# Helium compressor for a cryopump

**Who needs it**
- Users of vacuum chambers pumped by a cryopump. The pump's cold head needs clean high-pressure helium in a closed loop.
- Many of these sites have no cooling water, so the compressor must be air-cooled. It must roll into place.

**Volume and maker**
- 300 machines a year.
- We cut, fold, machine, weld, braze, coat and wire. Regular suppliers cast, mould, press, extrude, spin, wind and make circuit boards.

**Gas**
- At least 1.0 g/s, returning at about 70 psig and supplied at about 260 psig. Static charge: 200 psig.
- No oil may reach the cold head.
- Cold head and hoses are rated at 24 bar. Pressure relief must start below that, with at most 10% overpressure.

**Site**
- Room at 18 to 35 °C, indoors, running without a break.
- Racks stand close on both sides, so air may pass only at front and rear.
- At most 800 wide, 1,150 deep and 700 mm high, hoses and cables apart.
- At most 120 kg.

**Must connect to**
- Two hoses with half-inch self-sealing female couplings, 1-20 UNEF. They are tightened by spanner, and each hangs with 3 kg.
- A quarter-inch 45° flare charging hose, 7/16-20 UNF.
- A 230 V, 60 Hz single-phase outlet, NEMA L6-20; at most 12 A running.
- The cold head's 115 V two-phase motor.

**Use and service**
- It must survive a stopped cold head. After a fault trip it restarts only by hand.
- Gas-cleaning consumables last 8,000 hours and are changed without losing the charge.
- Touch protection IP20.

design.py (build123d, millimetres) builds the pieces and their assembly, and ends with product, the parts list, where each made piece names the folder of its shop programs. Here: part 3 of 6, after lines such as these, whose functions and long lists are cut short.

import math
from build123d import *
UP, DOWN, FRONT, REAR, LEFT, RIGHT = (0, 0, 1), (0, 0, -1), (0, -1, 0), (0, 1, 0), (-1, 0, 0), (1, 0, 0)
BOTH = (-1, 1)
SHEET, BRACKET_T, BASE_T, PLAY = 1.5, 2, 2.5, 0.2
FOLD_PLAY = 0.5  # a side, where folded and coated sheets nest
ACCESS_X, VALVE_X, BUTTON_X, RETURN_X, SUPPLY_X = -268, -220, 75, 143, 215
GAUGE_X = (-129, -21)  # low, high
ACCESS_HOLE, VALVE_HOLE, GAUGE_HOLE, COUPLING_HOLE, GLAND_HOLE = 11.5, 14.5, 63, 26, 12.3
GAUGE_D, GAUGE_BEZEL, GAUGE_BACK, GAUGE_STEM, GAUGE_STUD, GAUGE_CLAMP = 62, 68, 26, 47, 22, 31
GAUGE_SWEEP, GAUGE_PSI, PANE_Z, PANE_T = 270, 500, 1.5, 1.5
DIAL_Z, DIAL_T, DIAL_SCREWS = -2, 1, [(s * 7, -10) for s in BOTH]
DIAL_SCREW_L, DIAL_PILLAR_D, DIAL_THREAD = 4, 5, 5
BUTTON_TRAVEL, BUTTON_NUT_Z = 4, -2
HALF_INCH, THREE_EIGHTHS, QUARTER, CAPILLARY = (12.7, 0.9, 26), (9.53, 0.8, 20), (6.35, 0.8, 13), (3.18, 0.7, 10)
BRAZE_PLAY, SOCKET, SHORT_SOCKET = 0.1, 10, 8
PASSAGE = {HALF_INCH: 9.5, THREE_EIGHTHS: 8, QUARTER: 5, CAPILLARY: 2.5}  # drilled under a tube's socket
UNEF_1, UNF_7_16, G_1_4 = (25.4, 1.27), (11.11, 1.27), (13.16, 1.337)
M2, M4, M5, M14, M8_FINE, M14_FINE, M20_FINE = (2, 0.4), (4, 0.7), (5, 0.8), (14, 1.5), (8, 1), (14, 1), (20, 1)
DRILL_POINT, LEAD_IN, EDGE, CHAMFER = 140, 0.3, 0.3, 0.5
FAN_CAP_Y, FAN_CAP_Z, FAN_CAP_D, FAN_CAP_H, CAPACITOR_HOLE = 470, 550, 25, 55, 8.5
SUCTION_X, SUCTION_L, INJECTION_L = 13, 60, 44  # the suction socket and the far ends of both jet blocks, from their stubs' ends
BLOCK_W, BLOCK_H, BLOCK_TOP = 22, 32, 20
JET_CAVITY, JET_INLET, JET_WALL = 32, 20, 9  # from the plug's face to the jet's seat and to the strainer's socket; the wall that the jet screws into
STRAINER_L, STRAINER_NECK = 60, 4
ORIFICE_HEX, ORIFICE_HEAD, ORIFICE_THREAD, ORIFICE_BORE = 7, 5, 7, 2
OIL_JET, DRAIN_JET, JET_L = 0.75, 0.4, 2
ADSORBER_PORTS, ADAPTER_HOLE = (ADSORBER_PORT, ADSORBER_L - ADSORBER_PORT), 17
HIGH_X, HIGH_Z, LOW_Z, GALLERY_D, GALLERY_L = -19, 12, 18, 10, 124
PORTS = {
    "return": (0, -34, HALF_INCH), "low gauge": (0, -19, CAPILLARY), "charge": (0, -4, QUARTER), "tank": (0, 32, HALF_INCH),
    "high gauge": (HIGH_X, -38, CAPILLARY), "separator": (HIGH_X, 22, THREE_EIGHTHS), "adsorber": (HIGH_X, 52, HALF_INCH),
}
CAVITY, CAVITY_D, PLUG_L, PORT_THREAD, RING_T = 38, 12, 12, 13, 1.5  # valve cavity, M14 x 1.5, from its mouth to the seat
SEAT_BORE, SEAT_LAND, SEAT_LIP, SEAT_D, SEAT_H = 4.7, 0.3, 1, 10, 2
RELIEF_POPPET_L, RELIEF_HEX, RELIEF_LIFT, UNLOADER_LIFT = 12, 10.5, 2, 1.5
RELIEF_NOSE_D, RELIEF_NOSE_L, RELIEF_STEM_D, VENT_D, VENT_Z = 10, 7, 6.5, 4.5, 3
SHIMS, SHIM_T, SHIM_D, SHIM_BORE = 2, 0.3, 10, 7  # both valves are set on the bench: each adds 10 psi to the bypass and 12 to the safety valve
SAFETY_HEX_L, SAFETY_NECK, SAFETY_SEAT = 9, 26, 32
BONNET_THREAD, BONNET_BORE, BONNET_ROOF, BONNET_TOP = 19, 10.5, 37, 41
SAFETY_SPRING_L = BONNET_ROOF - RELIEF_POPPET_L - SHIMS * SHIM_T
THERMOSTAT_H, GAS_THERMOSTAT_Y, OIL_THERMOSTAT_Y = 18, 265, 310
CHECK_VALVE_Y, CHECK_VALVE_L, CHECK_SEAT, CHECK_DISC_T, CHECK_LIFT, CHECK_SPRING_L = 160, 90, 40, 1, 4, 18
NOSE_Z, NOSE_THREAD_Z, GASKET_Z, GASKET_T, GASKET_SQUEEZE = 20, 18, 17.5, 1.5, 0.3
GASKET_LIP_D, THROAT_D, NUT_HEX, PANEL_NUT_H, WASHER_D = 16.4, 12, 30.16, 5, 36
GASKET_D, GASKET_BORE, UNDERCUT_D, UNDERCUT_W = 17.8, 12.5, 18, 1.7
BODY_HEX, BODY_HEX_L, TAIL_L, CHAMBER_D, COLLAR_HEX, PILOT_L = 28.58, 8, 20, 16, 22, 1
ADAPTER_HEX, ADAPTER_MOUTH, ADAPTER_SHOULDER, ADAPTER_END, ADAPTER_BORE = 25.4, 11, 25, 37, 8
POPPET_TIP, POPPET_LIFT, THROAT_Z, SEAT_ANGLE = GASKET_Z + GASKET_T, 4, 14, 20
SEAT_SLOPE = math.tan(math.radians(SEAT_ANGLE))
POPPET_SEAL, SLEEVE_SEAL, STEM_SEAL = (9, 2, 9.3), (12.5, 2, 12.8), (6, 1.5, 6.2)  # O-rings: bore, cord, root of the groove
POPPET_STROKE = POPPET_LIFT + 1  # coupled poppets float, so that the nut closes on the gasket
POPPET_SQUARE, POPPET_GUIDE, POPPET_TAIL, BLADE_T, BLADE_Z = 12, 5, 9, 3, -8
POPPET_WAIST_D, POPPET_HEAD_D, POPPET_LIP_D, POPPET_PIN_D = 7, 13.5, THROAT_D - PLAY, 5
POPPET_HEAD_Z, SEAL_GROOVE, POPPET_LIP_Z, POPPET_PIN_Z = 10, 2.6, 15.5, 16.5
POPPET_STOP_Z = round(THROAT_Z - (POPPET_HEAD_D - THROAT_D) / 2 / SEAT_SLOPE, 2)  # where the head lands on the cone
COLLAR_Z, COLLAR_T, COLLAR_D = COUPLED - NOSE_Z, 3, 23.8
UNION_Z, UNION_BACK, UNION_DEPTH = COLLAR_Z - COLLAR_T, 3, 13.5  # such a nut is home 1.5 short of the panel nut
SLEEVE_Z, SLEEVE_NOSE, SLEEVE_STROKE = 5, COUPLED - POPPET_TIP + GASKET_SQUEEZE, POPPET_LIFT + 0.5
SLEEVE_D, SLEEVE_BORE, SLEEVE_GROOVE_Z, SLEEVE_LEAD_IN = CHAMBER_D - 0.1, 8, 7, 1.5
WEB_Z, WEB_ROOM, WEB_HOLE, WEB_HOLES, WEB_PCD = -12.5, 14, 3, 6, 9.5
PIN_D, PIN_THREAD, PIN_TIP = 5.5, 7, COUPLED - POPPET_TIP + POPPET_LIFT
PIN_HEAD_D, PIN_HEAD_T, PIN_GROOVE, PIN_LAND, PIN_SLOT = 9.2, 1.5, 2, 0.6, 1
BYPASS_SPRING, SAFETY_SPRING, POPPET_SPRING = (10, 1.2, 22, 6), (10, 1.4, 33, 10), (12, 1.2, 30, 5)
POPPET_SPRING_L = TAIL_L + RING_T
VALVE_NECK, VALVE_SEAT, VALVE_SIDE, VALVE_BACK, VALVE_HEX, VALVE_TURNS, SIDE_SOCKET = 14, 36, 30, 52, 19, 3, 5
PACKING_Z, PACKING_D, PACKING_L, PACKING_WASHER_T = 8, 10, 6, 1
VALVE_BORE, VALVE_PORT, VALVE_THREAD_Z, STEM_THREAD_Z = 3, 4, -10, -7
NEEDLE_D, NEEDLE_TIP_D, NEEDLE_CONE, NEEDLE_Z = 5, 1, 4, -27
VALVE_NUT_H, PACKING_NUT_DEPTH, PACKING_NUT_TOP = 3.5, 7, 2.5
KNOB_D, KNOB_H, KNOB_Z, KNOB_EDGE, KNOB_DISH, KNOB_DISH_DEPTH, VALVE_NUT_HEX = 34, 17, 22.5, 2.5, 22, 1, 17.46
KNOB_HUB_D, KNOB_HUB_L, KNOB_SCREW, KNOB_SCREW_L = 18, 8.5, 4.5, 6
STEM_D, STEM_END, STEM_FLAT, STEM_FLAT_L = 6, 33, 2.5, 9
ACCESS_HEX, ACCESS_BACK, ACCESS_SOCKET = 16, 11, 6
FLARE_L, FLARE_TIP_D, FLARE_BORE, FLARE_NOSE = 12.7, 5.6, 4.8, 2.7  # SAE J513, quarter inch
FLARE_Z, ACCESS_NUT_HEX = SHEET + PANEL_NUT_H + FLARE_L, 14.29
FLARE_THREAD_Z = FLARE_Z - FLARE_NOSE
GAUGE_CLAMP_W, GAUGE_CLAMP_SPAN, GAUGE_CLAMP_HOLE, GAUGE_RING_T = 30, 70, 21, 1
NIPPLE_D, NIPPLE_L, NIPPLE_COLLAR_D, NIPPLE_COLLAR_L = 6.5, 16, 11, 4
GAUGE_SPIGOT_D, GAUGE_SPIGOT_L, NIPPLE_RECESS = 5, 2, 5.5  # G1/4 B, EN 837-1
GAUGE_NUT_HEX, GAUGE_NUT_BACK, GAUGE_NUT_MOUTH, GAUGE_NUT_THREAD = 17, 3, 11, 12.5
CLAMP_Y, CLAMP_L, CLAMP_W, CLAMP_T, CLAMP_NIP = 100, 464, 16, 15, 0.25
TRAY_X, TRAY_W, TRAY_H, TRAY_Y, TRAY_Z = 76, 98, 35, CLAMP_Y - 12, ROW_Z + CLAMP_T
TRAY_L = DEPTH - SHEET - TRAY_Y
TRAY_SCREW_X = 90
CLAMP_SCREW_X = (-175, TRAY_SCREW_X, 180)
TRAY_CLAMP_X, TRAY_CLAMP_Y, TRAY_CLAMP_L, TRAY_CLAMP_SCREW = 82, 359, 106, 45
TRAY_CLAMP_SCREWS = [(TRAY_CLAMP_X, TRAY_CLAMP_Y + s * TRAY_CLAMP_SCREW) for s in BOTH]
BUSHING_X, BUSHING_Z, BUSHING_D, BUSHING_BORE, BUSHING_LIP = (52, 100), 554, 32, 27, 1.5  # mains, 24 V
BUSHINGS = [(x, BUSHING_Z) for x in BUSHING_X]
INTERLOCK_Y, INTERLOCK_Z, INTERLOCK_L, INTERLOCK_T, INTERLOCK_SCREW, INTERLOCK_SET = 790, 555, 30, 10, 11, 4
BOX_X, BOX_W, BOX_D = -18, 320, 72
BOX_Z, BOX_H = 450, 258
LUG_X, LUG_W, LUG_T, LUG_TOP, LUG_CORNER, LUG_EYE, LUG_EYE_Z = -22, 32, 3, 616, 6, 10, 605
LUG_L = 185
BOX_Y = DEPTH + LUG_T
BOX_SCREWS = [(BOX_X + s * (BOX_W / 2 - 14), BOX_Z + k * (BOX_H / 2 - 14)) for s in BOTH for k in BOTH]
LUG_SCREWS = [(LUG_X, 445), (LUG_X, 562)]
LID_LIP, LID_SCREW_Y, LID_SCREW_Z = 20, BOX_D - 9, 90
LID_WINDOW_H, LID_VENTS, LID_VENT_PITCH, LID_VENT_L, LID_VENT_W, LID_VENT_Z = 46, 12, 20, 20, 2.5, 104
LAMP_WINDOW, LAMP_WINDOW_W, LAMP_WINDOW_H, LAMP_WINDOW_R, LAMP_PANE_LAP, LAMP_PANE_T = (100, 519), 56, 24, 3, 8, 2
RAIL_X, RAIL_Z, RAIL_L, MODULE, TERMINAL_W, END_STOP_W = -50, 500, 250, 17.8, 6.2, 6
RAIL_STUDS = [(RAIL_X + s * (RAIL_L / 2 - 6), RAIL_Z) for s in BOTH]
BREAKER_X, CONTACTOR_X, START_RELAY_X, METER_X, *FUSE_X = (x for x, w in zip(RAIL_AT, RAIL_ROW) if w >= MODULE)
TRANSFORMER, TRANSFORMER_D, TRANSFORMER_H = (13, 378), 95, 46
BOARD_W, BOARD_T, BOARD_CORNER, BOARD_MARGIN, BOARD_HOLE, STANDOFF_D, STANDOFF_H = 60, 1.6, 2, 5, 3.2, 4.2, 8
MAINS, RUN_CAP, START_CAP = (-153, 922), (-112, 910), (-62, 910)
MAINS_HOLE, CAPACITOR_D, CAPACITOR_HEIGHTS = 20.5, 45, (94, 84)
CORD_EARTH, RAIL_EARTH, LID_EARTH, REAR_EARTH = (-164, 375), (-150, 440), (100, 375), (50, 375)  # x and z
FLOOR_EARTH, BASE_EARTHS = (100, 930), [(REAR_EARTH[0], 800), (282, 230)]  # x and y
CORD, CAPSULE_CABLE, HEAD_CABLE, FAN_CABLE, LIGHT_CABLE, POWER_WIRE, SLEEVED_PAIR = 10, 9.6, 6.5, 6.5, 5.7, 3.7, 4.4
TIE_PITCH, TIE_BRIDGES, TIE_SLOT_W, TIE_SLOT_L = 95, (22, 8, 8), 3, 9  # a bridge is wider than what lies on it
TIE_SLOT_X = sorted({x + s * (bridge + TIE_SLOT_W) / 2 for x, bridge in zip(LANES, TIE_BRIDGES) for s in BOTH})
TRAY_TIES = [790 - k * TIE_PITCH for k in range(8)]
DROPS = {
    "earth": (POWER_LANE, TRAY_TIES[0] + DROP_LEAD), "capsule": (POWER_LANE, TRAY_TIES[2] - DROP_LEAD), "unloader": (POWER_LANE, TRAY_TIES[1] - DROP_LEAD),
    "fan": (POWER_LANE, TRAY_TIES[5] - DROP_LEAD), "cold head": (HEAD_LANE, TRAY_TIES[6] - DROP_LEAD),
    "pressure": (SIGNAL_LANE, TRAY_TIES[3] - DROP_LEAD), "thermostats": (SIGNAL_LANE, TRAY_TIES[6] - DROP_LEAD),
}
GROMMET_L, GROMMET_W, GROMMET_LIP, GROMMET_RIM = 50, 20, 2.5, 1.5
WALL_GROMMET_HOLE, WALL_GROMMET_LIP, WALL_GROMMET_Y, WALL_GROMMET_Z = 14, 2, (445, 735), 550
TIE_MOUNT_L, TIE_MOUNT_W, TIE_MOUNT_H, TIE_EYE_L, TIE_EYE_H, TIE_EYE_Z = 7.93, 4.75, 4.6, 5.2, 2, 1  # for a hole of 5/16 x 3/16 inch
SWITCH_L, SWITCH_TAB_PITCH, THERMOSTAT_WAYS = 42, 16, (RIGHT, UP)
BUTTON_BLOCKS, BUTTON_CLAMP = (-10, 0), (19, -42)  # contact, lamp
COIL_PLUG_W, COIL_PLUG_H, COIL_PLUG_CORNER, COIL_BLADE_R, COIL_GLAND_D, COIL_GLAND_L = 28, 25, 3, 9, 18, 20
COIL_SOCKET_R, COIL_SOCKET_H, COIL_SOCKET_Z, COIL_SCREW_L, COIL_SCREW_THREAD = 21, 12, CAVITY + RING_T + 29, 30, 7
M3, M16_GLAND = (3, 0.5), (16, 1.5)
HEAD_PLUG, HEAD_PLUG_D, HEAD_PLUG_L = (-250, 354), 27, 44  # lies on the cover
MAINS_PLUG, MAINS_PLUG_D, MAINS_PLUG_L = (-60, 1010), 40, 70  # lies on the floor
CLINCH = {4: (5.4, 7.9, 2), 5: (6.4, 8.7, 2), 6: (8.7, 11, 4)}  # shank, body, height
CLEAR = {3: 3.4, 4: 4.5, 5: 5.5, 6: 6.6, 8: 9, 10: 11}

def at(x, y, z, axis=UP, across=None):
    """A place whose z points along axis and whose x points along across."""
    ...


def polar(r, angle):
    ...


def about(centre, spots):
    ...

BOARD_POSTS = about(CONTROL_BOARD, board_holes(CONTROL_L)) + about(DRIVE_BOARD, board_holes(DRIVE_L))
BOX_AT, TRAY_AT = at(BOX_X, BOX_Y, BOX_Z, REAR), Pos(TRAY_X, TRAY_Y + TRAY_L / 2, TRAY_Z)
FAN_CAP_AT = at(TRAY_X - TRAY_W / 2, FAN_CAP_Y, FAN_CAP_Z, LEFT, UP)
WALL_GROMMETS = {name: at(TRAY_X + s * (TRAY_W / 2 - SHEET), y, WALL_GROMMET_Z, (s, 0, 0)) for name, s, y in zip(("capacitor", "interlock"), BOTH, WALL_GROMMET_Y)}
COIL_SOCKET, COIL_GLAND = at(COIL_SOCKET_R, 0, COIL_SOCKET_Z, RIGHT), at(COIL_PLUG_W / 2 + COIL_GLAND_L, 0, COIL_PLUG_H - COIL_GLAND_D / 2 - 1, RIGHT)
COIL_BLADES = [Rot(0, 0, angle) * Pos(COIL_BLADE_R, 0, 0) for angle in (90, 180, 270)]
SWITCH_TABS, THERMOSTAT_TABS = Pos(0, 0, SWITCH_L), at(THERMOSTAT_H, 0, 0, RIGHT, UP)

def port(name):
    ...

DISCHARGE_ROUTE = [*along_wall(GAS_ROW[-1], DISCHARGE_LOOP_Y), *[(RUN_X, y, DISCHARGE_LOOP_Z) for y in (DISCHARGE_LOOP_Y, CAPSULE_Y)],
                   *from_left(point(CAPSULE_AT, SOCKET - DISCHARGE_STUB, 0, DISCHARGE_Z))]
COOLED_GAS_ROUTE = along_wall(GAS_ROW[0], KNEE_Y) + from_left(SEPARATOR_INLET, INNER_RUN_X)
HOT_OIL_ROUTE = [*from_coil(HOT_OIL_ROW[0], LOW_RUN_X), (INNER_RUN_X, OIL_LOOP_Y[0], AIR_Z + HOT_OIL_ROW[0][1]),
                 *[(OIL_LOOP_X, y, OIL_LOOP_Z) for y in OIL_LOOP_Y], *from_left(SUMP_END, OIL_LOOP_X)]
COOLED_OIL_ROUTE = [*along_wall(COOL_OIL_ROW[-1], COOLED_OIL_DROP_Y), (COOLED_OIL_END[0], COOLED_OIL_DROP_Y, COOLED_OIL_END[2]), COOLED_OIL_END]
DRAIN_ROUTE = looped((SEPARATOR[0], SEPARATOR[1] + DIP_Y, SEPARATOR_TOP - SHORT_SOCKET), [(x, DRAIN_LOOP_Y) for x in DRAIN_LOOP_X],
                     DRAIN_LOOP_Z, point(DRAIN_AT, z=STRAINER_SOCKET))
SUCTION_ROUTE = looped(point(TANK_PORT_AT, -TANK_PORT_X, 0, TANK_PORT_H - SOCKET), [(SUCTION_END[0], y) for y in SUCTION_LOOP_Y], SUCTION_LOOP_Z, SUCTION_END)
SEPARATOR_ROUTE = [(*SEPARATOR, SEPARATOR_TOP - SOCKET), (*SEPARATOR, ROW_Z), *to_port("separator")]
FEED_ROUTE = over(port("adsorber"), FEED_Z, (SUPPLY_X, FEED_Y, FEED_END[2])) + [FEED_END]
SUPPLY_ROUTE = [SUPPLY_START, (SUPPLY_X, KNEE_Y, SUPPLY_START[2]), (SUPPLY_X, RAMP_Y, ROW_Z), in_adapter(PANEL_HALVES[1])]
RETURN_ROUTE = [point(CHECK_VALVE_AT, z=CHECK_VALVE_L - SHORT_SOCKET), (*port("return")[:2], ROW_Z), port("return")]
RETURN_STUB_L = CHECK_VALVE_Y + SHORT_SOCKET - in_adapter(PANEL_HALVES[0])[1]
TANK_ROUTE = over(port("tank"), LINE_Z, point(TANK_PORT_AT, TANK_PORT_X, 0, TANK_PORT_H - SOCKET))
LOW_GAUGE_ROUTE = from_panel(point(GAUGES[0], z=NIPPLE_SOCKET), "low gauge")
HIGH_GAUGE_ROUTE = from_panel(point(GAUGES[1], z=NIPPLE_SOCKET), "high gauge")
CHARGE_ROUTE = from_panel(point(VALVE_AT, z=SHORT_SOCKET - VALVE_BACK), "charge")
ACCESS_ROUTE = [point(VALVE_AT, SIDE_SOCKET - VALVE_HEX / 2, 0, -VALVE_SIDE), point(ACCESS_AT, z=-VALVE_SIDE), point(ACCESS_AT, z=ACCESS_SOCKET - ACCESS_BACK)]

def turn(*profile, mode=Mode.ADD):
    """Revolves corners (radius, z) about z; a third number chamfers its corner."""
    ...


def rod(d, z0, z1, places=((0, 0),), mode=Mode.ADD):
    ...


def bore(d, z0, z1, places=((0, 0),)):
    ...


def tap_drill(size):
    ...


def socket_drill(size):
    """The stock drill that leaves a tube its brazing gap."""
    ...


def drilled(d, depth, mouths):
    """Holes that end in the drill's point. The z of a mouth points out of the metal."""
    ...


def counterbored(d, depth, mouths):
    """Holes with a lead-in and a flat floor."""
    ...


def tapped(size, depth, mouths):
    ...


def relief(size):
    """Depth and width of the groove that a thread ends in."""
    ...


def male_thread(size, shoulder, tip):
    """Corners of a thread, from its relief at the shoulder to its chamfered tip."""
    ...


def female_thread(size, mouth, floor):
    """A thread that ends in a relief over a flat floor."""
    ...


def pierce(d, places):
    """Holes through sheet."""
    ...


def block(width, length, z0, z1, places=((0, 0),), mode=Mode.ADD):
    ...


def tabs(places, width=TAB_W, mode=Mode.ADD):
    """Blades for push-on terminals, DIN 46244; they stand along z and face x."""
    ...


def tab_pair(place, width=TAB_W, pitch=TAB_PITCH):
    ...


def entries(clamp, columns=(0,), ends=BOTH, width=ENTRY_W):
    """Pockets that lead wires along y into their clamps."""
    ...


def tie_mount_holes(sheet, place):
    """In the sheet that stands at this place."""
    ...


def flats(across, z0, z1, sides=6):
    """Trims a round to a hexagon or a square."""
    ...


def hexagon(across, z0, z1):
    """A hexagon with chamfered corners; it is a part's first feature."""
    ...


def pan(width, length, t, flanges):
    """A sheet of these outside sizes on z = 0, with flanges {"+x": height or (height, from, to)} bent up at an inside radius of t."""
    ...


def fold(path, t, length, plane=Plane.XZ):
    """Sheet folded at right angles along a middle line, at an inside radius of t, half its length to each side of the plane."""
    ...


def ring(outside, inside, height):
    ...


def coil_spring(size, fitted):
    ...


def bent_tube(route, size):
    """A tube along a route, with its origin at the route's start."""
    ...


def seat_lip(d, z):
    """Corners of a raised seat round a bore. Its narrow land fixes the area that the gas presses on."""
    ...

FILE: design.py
def make_bypass_shim():
    return ring(SHIM_D, SHIM_BORE, SHIM_T)


def make_safety_spring():  # 45 N on the seat: opens at 330 psig, and to its full bore at 375
    return coil_spring(SAFETY_SPRING, SAFETY_SPRING_L)


VENT_MOUTH = at(0, VALVE_HEX / 2, VENT_Z, REAR)
BONNET_MOUTH = at(0, 0, SAFETY_HEX_L - SAFETY_SEAT, DOWN)


def make_safety_valve_body():
    with BuildPart() as body:
        hexagon(VALVE_HEX, 0, SAFETY_HEX_L)
        turn((0, 0), *male_thread(G_1_4, 0, -PORT_THREAD), (0, -PORT_THREAD))  # G1/4
        turn((0, SAFETY_HEX_L), *male_thread(M14_FINE, SAFETY_HEX_L, SAFETY_NECK), (SEAT_D / 2, SAFETY_NECK), *seat_lip(SEAT_BORE, SAFETY_SEAT))  # M14 x 1
        counterbored(SEAT_BORE, PORT_THREAD + SAFETY_SEAT, [at(0, 0, -PORT_THREAD, DOWN)])
    return body.part


def make_safety_valve_bonnet():
    """From the seat. It is screwed home and has nothing to adjust; it guides the poppet, stops its lift at a step, and vents to the room."""
    foot = SAFETY_HEX_L - SAFETY_SEAT
    with BuildPart() as bonnet:
        hexagon(VALVE_HEX, foot, BONNET_TOP)
        tapped(M14_FINE, BONNET_THREAD, [BONNET_MOUTH])  # M14 x 1
        bore(CAVITY_D, foot, RELIEF_POPPET_L + RELIEF_LIFT)
        bore(BONNET_BORE, foot, BONNET_ROOF)
        drilled(VENT_D, VALVE_HEX, [VENT_MOUTH])
    return bonnet.part


def make_screw_plug():
    with BuildPart() as plug:
        hexagon(13, 3, 9)
        turn((0, -PLUG_L), (6, -PLUG_L), (7, 1 - PLUG_L), (7, 0), (9.5, 0), (9.5, 3), (0, 3))
    return plug.part

def make_unloader_coil():
    """From the valve's seat."""
    face = CAVITY + RING_T
    with BuildPart() as coil:
        hexagon(VALVE_HEX, face, face + 10)
        turn((0, 14), (5.5, 14), (5.5, face - PLUG_L), (7, face - PLUG_L), (7, face), (0, face))
        rod(36, face + 10, face + 48)
        block(COIL_PLUG_W, COIL_PLUG_W, -COIL_SOCKET_H, 0, [COIL_SOCKET])  # EN 175301-803, form A
        tabs([COIL_SOCKET * blade for blade in COIL_BLADES])
        bore(M3[0], -COIL_SCREW_THREAD, 0, [COIL_SOCKET])
        bore(6.1, 14, face + 30)
    return coil.part


def make_coil_plug():
    """Valve plug to EN 175301-803, form A. Its face lies on z = 0, and its gland points to +x."""
    with BuildPart() as plug:
        block(COIL_PLUG_W, COIL_PLUG_W, 0, COIL_PLUG_H)
        fillet(plug.edges().filter_by(Axis.Z), COIL_PLUG_CORNER)
        rod(COIL_GLAND_D, -COIL_GLAND_L, 0, [COIL_GLAND])
        bore(LIGHT_CABLE, -COIL_GLAND_L, 0, [COIL_GLAND])
        tabs(COIL_BLADES, mode=Mode.SUBTRACT)
        bore(CLEAR[3], 0, COIL_PLUG_H)
    return plug.part


def make_unloader_plunger():
    with BuildPart() as plunger:
        rod(6, UNLOADER_LIFT, CAVITY + RING_T + 30)
        chamfer(plunger.edges().sort_by(Axis.Z)[0], 0.8)
    return plunger.part


def make_pressure_switch():
    with BuildPart() as switch:
        hexagon(VALVE_HEX, 0, 9)
        turn((0, -11), (G_1_4[0] / 2, -11), (G_1_4[0] / 2, 9), (14, 9), (14, 34), (11, SWITCH_L), (0, SWITCH_L))
        bore(3, -11, 6)
        rod(6, SWITCH_L, SWITCH_L + 4)  # reset button
        tab_pair(SWITCH_TABS, pitch=SWITCH_TAB_PITCH)
    return switch.part


def make_thermostat():
    """Sits on a tube along z, and points to +x."""
    d = THREE_EIGHTHS[0]
    with BuildPart() as thermostat:
        rod(15, d / 2 - 1, THERMOSTAT_H, [at(0, 0, 0, RIGHT)])
        tab_pair(THERMOSTAT_TABS)
        rod(3, 0, 4, [THERMOSTAT_TABS])  # reset button
        bore(d + 1, -9, 9)
    return thermostat.part


def make_thermostat_clip():
    d = THREE_EIGHTHS[0]
    with BuildPart() as clip:
        rod(d + 1, -8, 8)
        block(4, d - 2, -8, 8, [(-d / 2, 0)], Mode.SUBTRACT)
        bore(d, -8, 8)
    return clip.part


# Lines and their fittings


STUB_MOUTH, SUCTION_MOUTH = at(-SOCKET, 0, 0, LEFT), Pos(SUCTION_X, 0, BLOCK_TOP)


def jet_mouths(length):
    """Of a jet block's plug and of its strainer."""
    return at(length, 0, 0, RIGHT), Pos(length - JET_INLET, 0, BLOCK_TOP)


def jet_block(length):
    """From the end of a capsule's stub. Strained oil enters between plug and jet; the jet is screwed in once the brazing is done."""
    plug, inlet = ([mouth] for mouth in jet_mouths(length))
    block(SOCKET + length, BLOCK_W, BLOCK_TOP - BLOCK_H, BLOCK_TOP, [((length - SOCKET) / 2, 0)])
    counterbored(socket_drill(HALF_INCH), SOCKET, [STUB_MOUTH])
    drilled(GALLERY_D + 1, SOCKET + length - JET_CAVITY - JET_WALL, [STUB_MOUTH])
    tapped(M14, PORT_THREAD, plug)  # M14 x 1.5
    bore(CAVITY_D, -JET_CAVITY, 0, plug)
    bore(M5[0], -JET_CAVITY - JET_WALL, 0, plug)  # M5
    drilled(PASSAGE[QUARTER], BLOCK_TOP, inlet)
    return inlet


def make_suction_block():
    """Returning gas and the separator's oil meet in it."""
    with BuildPart() as tee:
        counterbored(socket_drill(QUARTER), SOCKET, jet_block(SUCTION_L))
        counterbored(socket_drill(HALF_INCH), SOCKET, [SUCTION_MOUTH])
        drilled(PASSAGE[HALF_INCH], BLOCK_TOP, [SUCTION_MOUTH])
    return tee.part


def make_injection_block():
    with BuildPart() as elbow:
        counterbored(socket_drill(THREE_EIGHTHS), SOCKET, jet_block(INJECTION_L))
    return elbow.part


def orifice(jet):
    with BuildPart() as insert:
        hexagon(ORIFICE_HEX, 0, ORIFICE_HEAD)
        turn((0, 0), *male_thread(M5, 0, -ORIFICE_THREAD), (0, -ORIFICE_THREAD))  # M5
        drilled(ORIFICE_BORE, ORIFICE_THREAD + ORIFICE_HEAD - JET_L, [at(0, 0, -ORIFICE_THREAD, DOWN)])
        bore(jet, 0, ORIFICE_HEAD)
    return insert.part


def make_oil_orifice():
    return orifice(OIL_JET)


def make_drain_orifice():
    return orifice(DRAIN_JET)


def spun_body(size, d, length):
    """The copper body of a bought in-line part, with a brazing socket at each end."""
    r, neck = d / 2, (size[0] + BRAZE_PLAY) / 2
    outer = [(neck + 1, 0), (neck + 1, SHORT_SOCKET + 1), (r, SHORT_SOCKET + 8)]
    inner = [(r - 1, SHORT_SOCKET + 8.5), (neck - 0.8, SHORT_SOCKET + 1), (neck - 0.8, SHORT_SOCKET), (neck, SHORT_SOCKET), (neck, 0)]
    turn(*inner, *outer, *[(x, length - z) for x, z in reversed(inner + outer)])


def make_strainer(size, d):
    with BuildPart() as strainer:
        spun_body(size, d, STRAINER_L)
        rod(size[0] + 1, 0, SHORT_SOCKET)
        rod(size[0], -STRAINER_NECK - SOCKET, 0)  # its outlet is a stub of tube
        bore(size[0] - 2 * size[1], -STRAINER_NECK - SOCKET, SHORT_SOCKET)
        rod(d - 1, STRAINER_L / 2, STRAINER_L / 2 + 0.5)  # gauze
        pierce(3, [(*polar(d / 4, 60 * k), STRAINER_L / 2) for k in range(6)])
    return strainer.part


def make_check_valve():
    back = CHECK_SEAT + CHECK_DISC_T
    with BuildPart() as valve:
        spun_body(HALF_INCH, 22, CHECK_VALVE_L)
        for z, d in ((CHECK_SEAT - 3, 10), (back + CHECK_LIFT, 18), (back + CHECK_SPRING_L, 10)):  # seat, stop and spring seat
            rod(21, z, z + 3)
            bore(d, z, z + 3)
    return valve.part


def make_check_disc():
    with BuildPart() as disc:
        rod(12.5, 0, CHECK_DISC_T)
        block(19.4, 3, 0, CHECK_DISC_T, [Rot(0, 0, 0), Rot(0, 0, 90)])
    return disc.part


def make_return_stub():
    return ring(HALF_INCH[0], HALF_INCH[0] - 2 * HALF_INCH[1], RETURN_STUB_L)


def make_discharge_line():
    return bent_tube(DISCHARGE_ROUTE, THREE_EIGHTHS)


def make_cooled_gas_line():
    return bent_tube(COOLED_GAS_ROUTE, THREE_EIGHTHS)


def make_hot_oil_line():
    return bent_tube(HOT_OIL_ROUTE, THREE_EIGHTHS)


def make_cooled_oil_line():
    return bent_tube(COOLED_OIL_ROUTE, THREE_EIGHTHS)


def make_drain_line():
    return bent_tube(DRAIN_ROUTE, QUARTER)


def make_suction_line():
    return bent_tube(SUCTION_ROUTE, HALF_INCH)


def make_separator_line():
    return bent_tube(SEPARATOR_ROUTE, THREE_EIGHTHS)


def make_adsorber_line():
    return bent_tube(FEED_ROUTE, HALF_INCH)


def make_supply_line():
    return bent_tube(SUPPLY_ROUTE, HALF_INCH)


def make_return_line():
    return bent_tube(RETURN_ROUTE, HALF_INCH)


def make_tank_line():
    return bent_tube(TANK_ROUTE, HALF_INCH)


def make_low_gauge_line():
    return bent_tube(LOW_GAUGE_ROUTE, CAPILLARY)


def make_high_gauge_line():
    return bent_tube(HIGH_GAUGE_ROUTE, CAPILLARY)


def make_charge_line():
    return bent_tube(CHARGE_ROUTE, QUARTER)


def make_access_line():
    return bent_tube(ACCESS_ROUTE, QUARTER)


CLAMPED = [(VALVE_X, QUARTER), *[(x, CAPILLARY) for x in GAUGE_X], (RETURN_X, HALF_INCH), (SUPPLY_X, HALF_INCH)]
TRAY_CLAMPED = [(port(name)[1] - TRAY_CLAMP_Y, PORTS[name][2]) for name in ("high gauge", "low gauge", "charge", "separator")]


def clamp_half(length, lines, screws):
    """Two halves close on the tubes before they meet."""
    with BuildPart() as bar:
        block(length, CLAMP_W, -CLAMP_T, -CLAMP_NIP)
        for x, size in lines:
            bore(size[0], -CLAMP_W, CLAMP_W, [at(x, 0, 0, REAR)])
        bore(CLEAR[5], -CLAMP_T, 0, [(x, 0) for x in screws])
    return bar.part


def make_clamp_bar():
    """Carries the five lines to the front panel."""
    return clamp_half(CLAMP_L, CLAMPED, CLAMP_SCREW_X)


def make_tray_clamp_bar():
    """Steadies four lines under the wire tray: none of them rings under 75 Hz."""
    return clamp_half(TRAY_CLAMP_L, TRAY_CLAMPED, [s * TRAY_CLAMP_SCREW for s in BOTH])


# Self-sealing couplings, half inch, 1-20 UNEF


def poppet_chamber():
    """The poppet's ring seals on the cone between chamber and throat."""
    wide, narrow = CHAMBER_D / 2, THROAT_D / 2
    turn((0, -TAIL_L), (wide, -TAIL_L), (wide, THROAT_Z - (wide - narrow) / SEAT_SLOPE), (narrow, THROAT_Z), (narrow, NOSE_Z), (0, NOSE_Z), mode=Mode.SUBTRACT)


def make_male_coupling():
    nose = UNEF_1[0] / 2 - relief(UNEF_1)[0]
    with BuildPart() as body:
        hexagon(BODY_HEX, -BODY_HEX_L, 0)
        rod(UNEF_1[0], 0, PILOT_L)  # centres it in the panel
        turn((0, PILOT_L), *male_thread(UNEF_1, PILOT_L, NOSE_THREAD_Z), (nose, NOSE_Z, CHAMFER), (0, NOSE_Z))
        turn((0, -BODY_HEX_L), *male_thread(M20_FINE, -BODY_HEX_L, -TAIL_L), (0, -TAIL_L))  # M20 x 1
        poppet_chamber()
        counterbored(GASKET_LIP_D, NOSE_Z - GASKET_Z, [Pos(0, 0, NOSE_Z)])
        bore(UNDERCUT_D, GASKET_Z, GASKET_Z + UNDERCUT_W)  # keeps the gasket when the line is off
    return body.part


WEB_MOUTHS = [at(*polar(WEB_PCD / 2, 360 * (k + 0.5) / WEB_HOLES), -TAIL_L, DOWN) for k in range(WEB_HOLES)]


def make_female_coupling():
    """The sleeve slides in its bore and lands on the step; the stem stands on the web, and gas passes round it."""
    shank, collar, slide, room = (d / 2 for d in (M20_FINE[0], COLLAR_D, CHAMBER_D, WEB_ROOM))
    with BuildPart() as body:
        turn((0, WEB_Z), (room, WEB_Z), (room, SLEEVE_Z), (slide, SLEEVE_Z), (slide, COLLAR_Z - SLEEVE_LEAD_IN), (slide + CHAMFER, COLLAR_Z),
             (collar, COLLAR_Z, EDGE), (collar, UNION_Z, EDGE), (shank, UNION_Z), (shank, -BODY_HEX_L), *male_thread(M20_FINE, -BODY_HEX_L, -TAIL_L), (0, -TAIL_L))
        flats(COLLAR_HEX, UNION_Z, COLLAR_Z)
        bore(M4[0], -TAIL_L, WEB_Z)  # M4
        bore(WEB_HOLE, -TAIL_L - WEB_Z, 0, WEB_MOUTHS)
    return body.part


def make_coupling_sleeve():
    """Uncoupled, its spring pushes its cone over the stem's ring and onto the head."""
    r, hole, root, groove_end = SLEEVE_D / 2, SLEEVE_BORE / 2, SLEEVE_SEAL[2] / 2, SLEEVE_GROOVE_Z + SEAL_GROOVE
    cone = PIN_TIP - PIN_HEAD_T - SLEEVE_STROKE - (PIN_HEAD_D / 2 - hole) / SEAT_SLOPE
    with BuildPart() as sleeve:
        turn((hole, SLEEVE_Z), (r, SLEEVE_Z, EDGE), (r, SLEEVE_GROOVE_Z), (root, SLEEVE_GROOVE_Z), (root, groove_end), (r, groove_end),
             (r, SLEEVE_NOSE, CHAMFER), (hole + (SLEEVE_NOSE - cone) * SEAT_SLOPE, SLEEVE_NOSE), (hole, cone))
    return sleeve.part


def make_coupling_stem():
    r, land, root, head = (d / 2 for d in (PIN_D, SLEEVE_BORE - PLAY, STEM_SEAL[2], PIN_HEAD_D))
    high = PIN_TIP - PIN_HEAD_T
    low, end = high - PIN_GROOVE, WEB_Z - PIN_THREAD
    with BuildPart() as stem:
        turn((0, PIN_TIP), (head, PIN_TIP, EDGE), (head, high), (root, high), (root, low), (land, low), (land, low - PIN_LAND),
             (r, low - PIN_LAND - land + r), (r, WEB_Z), *male_thread(M4, WEB_Z, end), (0, end))  # M4
        block(PIN_HEAD_D + 1, PIN_SLOT, PIN_TIP - PIN_SLOT, PIN_TIP, mode=Mode.SUBTRACT)
    return stem.part


def make_union_nut():
    with BuildPart() as nut:
        hexagon(NUT_HEX, UNION_Z - UNION_BACK, UNION_Z + UNION_DEPTH)
        female_thread(UNEF_1, UNION_Z + UNION_DEPTH, UNION_Z)
        counterbored(M20_FINE[0] + 0.25, UNION_BACK, [at(0, 0, UNION_Z - UNION_BACK, DOWN)])
    return nut.part


def make_coupling_adapter():
    r = (ADAPTER_HOLE - 0.1) / 2
    with BuildPart() as adapter:
        hexagon(ADAPTER_HEX, -ADAPTER_SHOULDER, -ADAPTER_MOUTH)
        turn((0, -ADAPTER_SHOULDER), (r, -ADAPTER_SHOULDER), (r, -ADAPTER_END, CHAMFER), (0, -ADAPTER_END))
        female_thread(M20_FINE, -ADAPTER_MOUTH, -TAIL_L - RING_T)
        bore(ADAPTER_BORE, -ADAPTER_END, -ADAPTER_MOUTH)
        counterbored(socket_drill(HALF_INCH), SOCKET, [at(0, 0, -ADAPTER_END, DOWN)])
    return adapter.part


def make_male_poppet():
    """Its lip fills the throat while the ring leaves the cone, so that the ring can't wash out.
    Gas passes its square guide. At the end of its stroke the blade of its tail lands across the adapter's bore."""
    tail, guide, waist, head, lip, pin = (d / 2 for d in (POPPET_TAIL, CHAMBER_D - PLAY, POPPET_WAIST_D, POPPET_HEAD_D, POPPET_LIP_D, POPPET_PIN_D))
    end, root, low, high = POPPET_STROKE - POPPET_SPRING_L, POPPET_SEAL[2] / 2, POPPET_STOP_Z, POPPET_STOP_Z + SEAL_GROOVE
    with BuildPart() as poppet:
        turn((0, end), (tail, end, 0.2), (tail, 0), (guide, 0, EDGE), (guide, POPPET_GUIDE), (waist, POPPET_GUIDE),
             (waist, POPPET_HEAD_Z), (head, POPPET_HEAD_Z), (head, low), (root, low), (root, high), (lip, high),
             (lip, POPPET_LIP_Z), (pin, POPPET_PIN_Z), (pin, POPPET_TIP, EDGE), (0, POPPET_TIP))
        flats(POPPET_SQUARE, 0, POPPET_GUIDE, sides=4)
        block(tail, CHAMBER_D, end, BLADE_Z, [(s * (BLADE_T + tail) / 2, 0) for s in BOTH], Mode.SUBTRACT)
    return poppet.part


def make_poppet_spring():
    return coil_spring(POPPET_SPRING, POPPET_SPRING_L)


def make_coupled_poppet_spring():  # the same spring in a joined coupling
    return coil_spring(POPPET_SPRING, POPPET_SPRING_L - POPPET_LIFT)


def make_o_ring(size):
    with BuildPart() as seal:
        Torus((size[0] + size[1]) / 2, size[1] / 2)
    return seal.part


def make_coupling_gasket():
    """It seals once a female half's sleeve presses on it."""
    return ring(GASKET_D, GASKET_BORE, GASKET_T)


def make_coupling_washer():
    return ring(WASHER_D, COUPLING_HOLE, SHEET)


def thin_nut(across, d, height):
    with BuildPart() as nut:
        hexagon(across, 0, height)
        bore(d, 0, height)
    return nut.part


def make_coupling_nut():
    return thin_nut(NUT_HEX, UNEF_1[0], PANEL_NUT_H)


# Service valve and access fitting


def make_access_fitting():
    """Quarter-inch SAE 45 degree male flare, 7/16-20 UNF."""
    nose = UNF_7_16[0] / 2 - relief(UNF_7_16)[0]
    with BuildPart() as fitting:
        hexagon(ACCESS_HEX, -ACCESS_BACK, 0)
        turn((0, 0), *male_thread(UNF_7_16, 0, FLARE_THREAD_Z), (nose, FLARE_Z, nose - FLARE_TIP_D / 2), (0, FLARE_Z))
        bore(FLARE_BORE, -ACCESS_BACK, FLARE_Z)
        counterbored(socket_drill(QUARTER), ACCESS_SOCKET, [at(0, 0, -ACCESS_BACK, DOWN)])
    return fitting.part


def make_access_nut():
    return thin_nut(ACCESS_NUT_HEX, UNF_7_16[0], PANEL_NUT_H)


SIDE_MOUTH = at(0, VALVE_HEX / 2, -VALVE_SIDE, REAR)


def make_valve_body():
    with BuildPart() as body:
        hexagon(VALVE_HEX, -VALVE_BACK, 0)
        turn((0, 0), *male_thread(M14_FINE, 0, VALVE_NECK), (0, VALVE_NECK))  # M14 x 1
        counterbored(PACKING_D, VALVE_NECK - PACKING_Z, [Pos(0, 0, VALVE_NECK)])
        bore(M8_FINE[0], VALVE_THREAD_Z, PACKING_Z)  # M8 x 1
        bore(tap_drill(M8_FINE), -VALVE_SEAT, 0)
        bore(VALVE_BORE, -VALVE_BACK, 0)  # seat
        counterbored(socket_drill(QUARTER), SHORT_SOCKET, [at(0, 0, -VALVE_BACK, DOWN)])
        counterbored(socket_drill(QUARTER), SIDE_SOCKET, [SIDE_MOUTH])
        drilled(VALVE_PORT, VALVE_HEX / 2, [SIDE_MOUTH])
    return body.part


def make_valve_stem():
    """Shut, its cone on the seat; open, the end of its thread meets the packing washer."""
    needle, r, crest = NEEDLE_D / 2, STEM_D / 2, M8_FINE[0] / 2
    tip, shoulder = -VALVE_SEAT - NEEDLE_CONE / 2, PACKING_Z - VALVE_TURNS * M8_FINE[1]
    with BuildPart() as stem:
        turn((0, tip), (NEEDLE_TIP_D / 2, tip), (needle, tip + NEEDLE_CONE), (needle, NEEDLE_Z), (r, NEEDLE_Z + 1),
             (r, STEM_THREAD_Z - 1), (crest, STEM_THREAD_Z), (crest, shoulder, 0.6), (r, shoulder), (r, STEM_END, CHAMFER), (0, STEM_END))
        block(STEM_D, STEM_D, STEM_END - STEM_FLAT_L, STEM_END, [(STEM_FLAT + r, 0)], Mode.SUBTRACT)
    return stem.part


def make_packing_washer():
    return ring(PACKING_D - 0.1, STEM_D + 0.2, PACKING_WASHER_T)


def make_packing():
    return ring(PACKING_D, STEM_D, PACKING_L)


def make_packing_nut():
    with BuildPart() as nut:
        hexagon(VALVE_NUT_HEX, -PACKING_NUT_DEPTH, PACKING_NUT_TOP)
        female_thread(M14_FINE, -PACKING_NUT_DEPTH, 0)
        bore(STEM_D + PLAY, 0, PACKING_NUT_TOP)
    return nut.part


def make_valve_nut():
    return thin_nut(VALVE_NUT_HEX, M14_FINE[0], VALVE_NUT_H)


KNOB_MOUTH = at(KNOB_HUB_D / 2, 0, KNOB_SCREW, RIGHT)


def make_valve_knob():
    r, hub, dish, floor = KNOB_D / 2, KNOB_HUB_D / 2, KNOB_DISH / 2, KNOB_H - KNOB_DISH_DEPTH
    with BuildPart() as knob:
        turn((0, 0), (hub, 0, CHAMFER), (hub, KNOB_HUB_L), (r, KNOB_HUB_L), (r, KNOB_H), (dish + KNOB_DISH_DEPTH, KNOB_H), (dish, floor), (0, floor))
        fillet(knob.edges().filter_by(GeomType.CIRCLE).group_by(SortBy.RADIUS)[-1], KNOB_EDGE)
        counterbored(STEM_D + 0.1, STEM_END - KNOB_Z, [at(0, 0, 0, DOWN)])
        bore(M4[0], -hub, 0, [KNOB_MOUTH])
    return knob.part


# Gauges and button: z = 0 is the panel's face


def make_gauge_case():
    r, bezel = GAUGE_D / 2, GAUGE_BEZEL / 2
    with BuildPart() as case:
        turn((0, -GAUGE_BACK), (r, -GAUGE_BACK), (r, 0), (bezel, 0), (bezel, 4.5), (r - 1, 4.5), (r - 2, 3.5),
             (r - 2, PANE_Z + PANE_T), (r - 1, PANE_Z + PANE_T), (r - 1, PANE_Z), (r - 2, PANE_Z), (r - 2, -4), (r - 1, -5), (r - 1, 1 - GAUGE_BACK), (0, 1 - GAUGE_BACK))
        fillet(case.edges().filter_by(GeomType.CIRCLE).group_by(SortBy.RADIUS)[-1].sort_by(Axis.Z)[-1], 3)
        block(14, 14, -GAUGE_BACK - 8, -8)
        rod(G_1_4[0], -GAUGE_STEM, -GAUGE_BACK)  # G1/4
        rod(4, -GAUGE_CLAMP - 7, -GAUGE_BACK, [(s * GAUGE_STUD, 0) for s in BOTH])
        rod(GAUGE_SPIGOT_D, -GAUGE_STEM - GAUGE_SPIGOT_L, -GAUGE_STEM)
        bore(3, -GAUGE_STEM - GAUGE_SPIGOT_L, -12)
        rod(DIAL_PILLAR_D, -GAUGE_BACK, DIAL_Z - DIAL_T, DIAL_SCREWS)
        bore(M2[0], DIAL_Z - DIAL_T - DIAL_THREAD, DIAL_Z, DIAL_SCREWS)
    return case.part


def make_gauge_dial():
    r = GAUGE_D / 2 - 2
    with BuildPart() as dial:
        rod(2 * r, DIAL_Z - DIAL_T, DIAL_Z)
        with BuildSketch(Plane.XY.offset(DIAL_Z)):
            for psi, length, width in ((50, 5, 0.8), (10, 2.5, 0.4)):
                with PolarLocations(r - 2 - length / 2, GAUGE_PSI // psi + 1, 90 - GAUGE_SWEEP / 2, GAUGE_SWEEP, endpoint=True):
                    Rectangle(length, width)
        extrude(amount=-0.3, mode=Mode.SUBTRACT)
        pierce(2.1, [(0, 0), *DIAL_SCREWS])
    return dial.part


def make_dial_screw():
    with BuildPart() as screw:
        turn((0, 0), (1.9, 0), (1.9, 0.8, EDGE), (0, 0.8))
        shank(M2[0], DIAL_SCREW_L)
        block(4, 0.5, 0.4, 0.8, mode=Mode.SUBTRACT)
    return screw.part


def make_gauge_pointer():
    with BuildPart() as pointer:
        with BuildSketch(Plane.XY.offset(-1)):
            Polygon((-2.5, -11), (2.5, -11), (1.1, 0), (0.3, 25), (-0.3, 25), (-1.1, 0), align=None)
            Circle(3.5)
        extrude(amount=0.6)
        rod(2, -8, 0.4)
    return pointer.part


def make_gauge_window():
    return ring(GAUGE_D - 2, 0, PANE_T)


def make_gauge_clamp():
    x, z = GAUGE_CLAMP_SPAN / 2, SHEET / 2 - GAUGE_CLAMP
    with BuildPart() as clamp:
        fold([(-x, -SHEET), (-x, z), (x, z), (x, -SHEET)], SHEET, GAUGE_CLAMP_W)
        pierce(GAUGE_CLAMP_HOLE, [(0, 0, z)])
        pierce(CLEAR[4], [(s * GAUGE_STUD, 0, z) for s in BOTH])
    return clamp.part


def make_gauge_nipple():
    r, collar = NIPPLE_D / 2, NIPPLE_COLLAR_D / 2
    with BuildPart() as nipple:
        turn((0, 0), (collar, 0, EDGE), (collar, -NIPPLE_COLLAR_L, EDGE), (r, -NIPPLE_COLLAR_L), (r, -NIPPLE_L, EDGE), (0, -NIPPLE_L))
        bore(PASSAGE[CAPILLARY], -NIPPLE_L, 0)
        bore(NIPPLE_RECESS, -GAUGE_SPIGOT_L, 0)  # clears the gauge's spigot
        counterbored(socket_drill(CAPILLARY), SHORT_SOCKET, [at(0, 0, -NIPPLE_L, DOWN)])
    return nipple.part


def make_gauge_nut():  # G1/4
    back = -NIPPLE_COLLAR_L - GAUGE_NUT_BACK
    with BuildPart() as nut:
        hexagon(GAUGE_NUT_HEX, back, GAUGE_NUT_MOUTH)
        counterbored(G_1_4[0], GAUGE_NUT_THREAD, [Pos(0, 0, GAUGE_NUT_MOUTH)])
        bore(tap_drill(G_1_4), -NIPPLE_COLLAR_L, GAUGE_NUT_MOUTH)
        counterbored(NIPPLE_D + 0.3, GAUGE_NUT_BACK, [at(0, 0, back, DOWN)])
    return nut.part


def make_button_barrel():
    with BuildPart() as barrel:
        turn((0, -18), (11, -18), (11, 0), (14.75, 0), (14.75, 9.5), (13.25, 11), (11.4, 11), (11.4, 1), (0, 1))
        block(3, 2.4, -1.4, 0, [(0, 11)])
    return barrel.part


def make_button_cap():
    with BuildPart() as cap:
        rod(22.5, 1.2 + BUTTON_TRAVEL, 11)
        fillet(cap.edges().sort_by(Axis.Z)[-1], 0.8)
    return cap.part


def make_button_nut():
    with BuildPart() as nut:
        rod(28, -7, BUTTON_NUT_Z)
        bore(2, -7, BUTTON_NUT_Z, [polar(14, 30 * k) for k in range(12)])
        bore(22, -7, BUTTON_NUT_Z)
    return nut.part

def make_button_contacts():
    with BuildPart() as contacts:
        block(30, 40, -24, -14)
        bore(22.1, -18, -14)
        block(9.6, 2 * BUTTON_CLAMP[0], -52, -24, [(x, 0) for x in BUTTON_BLOCKS])
        bore(6.6, -52, -48, [(x, s * 14) for x in BUTTON_BLOCKS for s in BOTH])
        entries(BUTTON_CLAMP, BUTTON_BLOCKS)
    return contacts.part


def make_gland(d, across, height, cable):
    with BuildPart() as gland:
        hexagon(across, 0, 0.65 * height)
        turn((0.42 * across, 0.24 * height), (across, 0.24 * height), (across, 0.3 * height), (0.42 * across, 0.3 * height), mode=Mode.SUBTRACT)
        rod(0.94 * across, 0.65 * height, height)
        fillet(gland.edges().sort_by(Axis.Z)[-1], 0.18 * across)
        rod(d, -d / 2, 0)
        bore(cable, -d / 2, height)
    return gland.part


def make_cold_head_plug():
    """Round plug with a coupling ring and a cable clamp; its face lies on z = 0."""
    r = HEAD_PLUG_D / 2
    with BuildPart() as plug:
        turn((0, 5), (8, 5), (8, 0), (10, 0), (10, 2), (r - 1, 2), (r, 3), (r, 7), (r - 1, 8), (r - 1, 11), (r, 12), (r, 16), (10, 17), (10, 27), (8, 29), (8, 36), (5.5, 37), (5, HEAD_PLUG_L), (0, HEAD_PLUG_L))
        block(7, HEAD_PLUG_D, 31, 36)
        rod(4, -5.5, 5.5, [at(0, s * 10.5, 33.5, RIGHT) for s in BOTH])
    return plug.part


def make_mains_plug():
    r = MAINS_PLUG_D / 2
    with BuildPart() as plug:
        turn((0, 0), (r, 0), (r, 45), (10, MAINS_PLUG_L), (0, MAINS_PLUG_L))
        block(1.6, 8, -18, 0, PolarLocations(11, 3).locations)
    return plug.part


# Electrical box: its back lies on z = 0 and its y points down


def in_box(spots):
    return [(x - BOX_X, BOX_Z - z) for x, z in spots]


def make_electrical_box():
    with BuildPart() as box:
        pan(BOX_W, BOX_H, SHEET, dict.fromkeys(("-x", "+x", "-y", "+y"), BOX_D))
        # Holes
        pierce(CLEAR[5], in_box(BOX_SCREWS + LUG_SCREWS))
        pierce(BUSHING_D + 0.5, in_box(BUSHINGS))
        pierce(CLINCH[5][0], in_box([TRANSFORMER]))
        pierce(M5[0], in_box([CORD_EARTH, RAIL_EARTH]))
        pierce(M4[0], in_box(RAIL_STUDS))
        pierce(STANDOFF_D, in_box(BOARD_POSTS))
        pierce(CLINCH[4][0], [at(s * BOX_W / 2, k * LID_SCREW_Z, LID_SCREW_Y, RIGHT) for s in BOTH for k in BOTH])
        for d, spots in ((CAPACITOR_HOLE, [RUN_CAP, START_CAP]), (MAINS_HOLE, [MAINS]), (M5[0], [FLOOR_EARTH])):
            pierce(d, [at(x - BOX_X, BOX_H / 2, y - BOX_Y, REAR) for x, y in spots])
        tie_mount_holes("Electrical box", BOX_AT)
    return box.part


def make_box_lid():
    width, height = (size + 2 * (SHEET + FOLD_PLAY) for size in (BOX_W, BOX_H))
    left, right = BREAKER_X - MODULE, FUSE_X[-1] + MODULE / 2
    with BuildPart() as lid:
        pan(width, height, SHEET, dict.fromkeys(("-x", "+x", "-y", "+y"), LID_LIP))
        # Windows for the rail's devices and the fault lamps, vents, and holes for screws and earth stud
        block(right - left + 1, LID_WINDOW_H, 0, SHEET, [((left + right) / 2 - BOX_X, RAIL_Z - BOX_Z)], Mode.SUBTRACT)
        with BuildSketch():
            with GridLocations(LID_VENT_PITCH, 2 * LID_VENT_Z, LID_VENTS, 2):
                SlotOverall(LID_VENT_L, LID_VENT_W, rotation=90)
            with Locations(*about((-BOX_X, -BOX_Z), [LAMP_WINDOW])):
                RectangleRounded(LAMP_WINDOW_W, LAMP_WINDOW_H, LAMP_WINDOW_R)
        extrude(amount=SHEET, mode=Mode.SUBTRACT)
        pierce(CLEAR[4], [at(s * width / 2, k * LID_SCREW_Z, BOX_D + 2 * SHEET - LID_SCREW_Y, RIGHT) for s in BOTH for k in BOTH])
        pierce(M5[0], about((-BOX_X, -BOX_Z), [LID_EARTH]))
    return lid.part


def make_lamp_pane():
    with BuildPart() as pane:
        with BuildSketch():
            RectangleRounded(LAMP_WINDOW_W + 2 * LAMP_PANE_LAP, LAMP_WINDOW_H + 2 * LAMP_PANE_LAP, LAMP_WINDOW_R)
        extrude(amount=LAMP_PANE_T)
    return pane.part


def make_hanger_lug():
    """From its top edge."""
    with BuildPart() as lug:
        with BuildSketch():
            RectangleRounded(LUG_W, LUG_L, LUG_CORNER, align=(Align.CENTER, Align.MAX))
        extrude(amount=LUG_T)
        pierce(LUG_EYE, [(0, LUG_EYE_Z - LUG_TOP)])
        pierce(CLEAR[5], [(0, z - LUG_TOP) for _, z in LUG_SCREWS])
    return lug.part


# Wiring parts


def make_wire_tray():
    with BuildPart() as tray:
        pan(TRAY_W, TRAY_L, SHEET, {"-x": TRAY_H, "+x": TRAY_H, "+y": 2 * (BUSHING_Z - TRAY_Z)})
        with Locations(TRAY_AT.inverse()):
            pierce(BUSHING_D + 0.5, [at(x, TRAY_Y + TRAY_L, z, REAR) for x, z in BUSHINGS])
            pierce(CLEAR[5], [(TRAY_SCREW_X, CLAMP_Y, TRAY_Z)])
            pierce(CLINCH[5][0], [(x, y, TRAY_Z) for x, y in TRAY_CLAMP_SCREWS])
            pierce(CAPACITOR_HOLE, [FAN_CAP_AT])
            pierce(WALL_GROMMET_HOLE, WALL_GROMMETS.values())
        with BuildSketch():
            with Locations((-TRAY_X, -TRAY_Y - TRAY_L / 2)):
                with Locations(*DROPS.values()):
                    SlotOverall(GROMMET_L, GROMMET_W, rotation=90)
                with Locations(*[(x, y) for x in TIE_SLOT_X for y in TRAY_TIES]):
                    SlotOverall(TIE_SLOT_L, TIE_SLOT_W, rotation=90)
        extrude(amount=SHEET, mode=Mode.SUBTRACT)
        with BuildSketch(Plane.YZ):  # the interlock is set to the cover in these slots
            with Locations((INTERLOCK_Y - TRAY_Y - TRAY_L / 2, INTERLOCK_Z - TRAY_Z)), GridLocations(2 * INTERLOCK_SCREW, 0, 2, 1):
                SlotCenterToCenter(INTERLOCK_SET, CLEAR[3], rotation=90)
        extrude(amount=TRAY_W, mode=Mode.SUBTRACT)
    return tray.part


def make_grommet():
    """Oval, so that a cable sweeps down through it on its own radius."""
    with BuildPart() as grommet:
        for grown, z0, z1, mode in ((0, 0, SHEET, Mode.ADD), (GROMMET_LIP, -GROMMET_RIM, 0, Mode.ADD), (GROMMET_LIP, SHEET, SHEET + GROMMET_RIM, Mode.ADD),
                                    (-GROMMET_LIP, -GROMMET_RIM, SHEET + GROMMET_RIM, Mode.SUBTRACT)):
            with BuildSketch(Plane.XY.offset(z0)):
                SlotOverall(GROMMET_L + 2 * grown, GROMMET_W + 2 * grown, rotation=90)
            extrude(amount=z1 - z0, mode=mode)
    return grommet.part


def make_wall_grommet():
    r, lip, rim = WALL_GROMMET_HOLE / 2, WALL_GROMMET_LIP, GROMMET_RIM
    with BuildPart() as grommet:
        turn((r - lip, -rim), (r + lip, -rim), (r + lip, 0), (r, 0), (r, SHEET), (r + lip, SHEET), (r + lip, SHEET + rim), (r - lip, SHEET + rim))
    return grommet.part


def make_tie_mount():
    """Clinched into the sheet under z = 0. The wires lie on it along x, and the tie passes under its bridge."""
    with BuildPart() as mount:
        block(TIE_MOUNT_L, TIE_MOUNT_W, -SHEET, TIE_MOUNT_H)
        fillet(mount.edges().group_by(Axis.Z)[-1], CHAMFER)
        chamfer(mount.edges().group_by(Axis.Z)[0], CHAMFER)
        block(TIE_EYE_L, TIE_MOUNT_W, TIE_EYE_Z, TIE_EYE_Z + TIE_EYE_H, mode=Mode.SUBTRACT)
    return mount.part


def make_wire_bushing():
    with BuildPart() as bushing:
        hexagon(36, 0, 4)
        rod(BUSHING_D, -14, 0)
        bore(BUSHING_BORE, -14, 4)
        fillet(bushing.edges().filter_by(GeomType.CIRCLE).group_by(SortBy.RADIUS)[0], BUSHING_LIP)
    return bushing.part
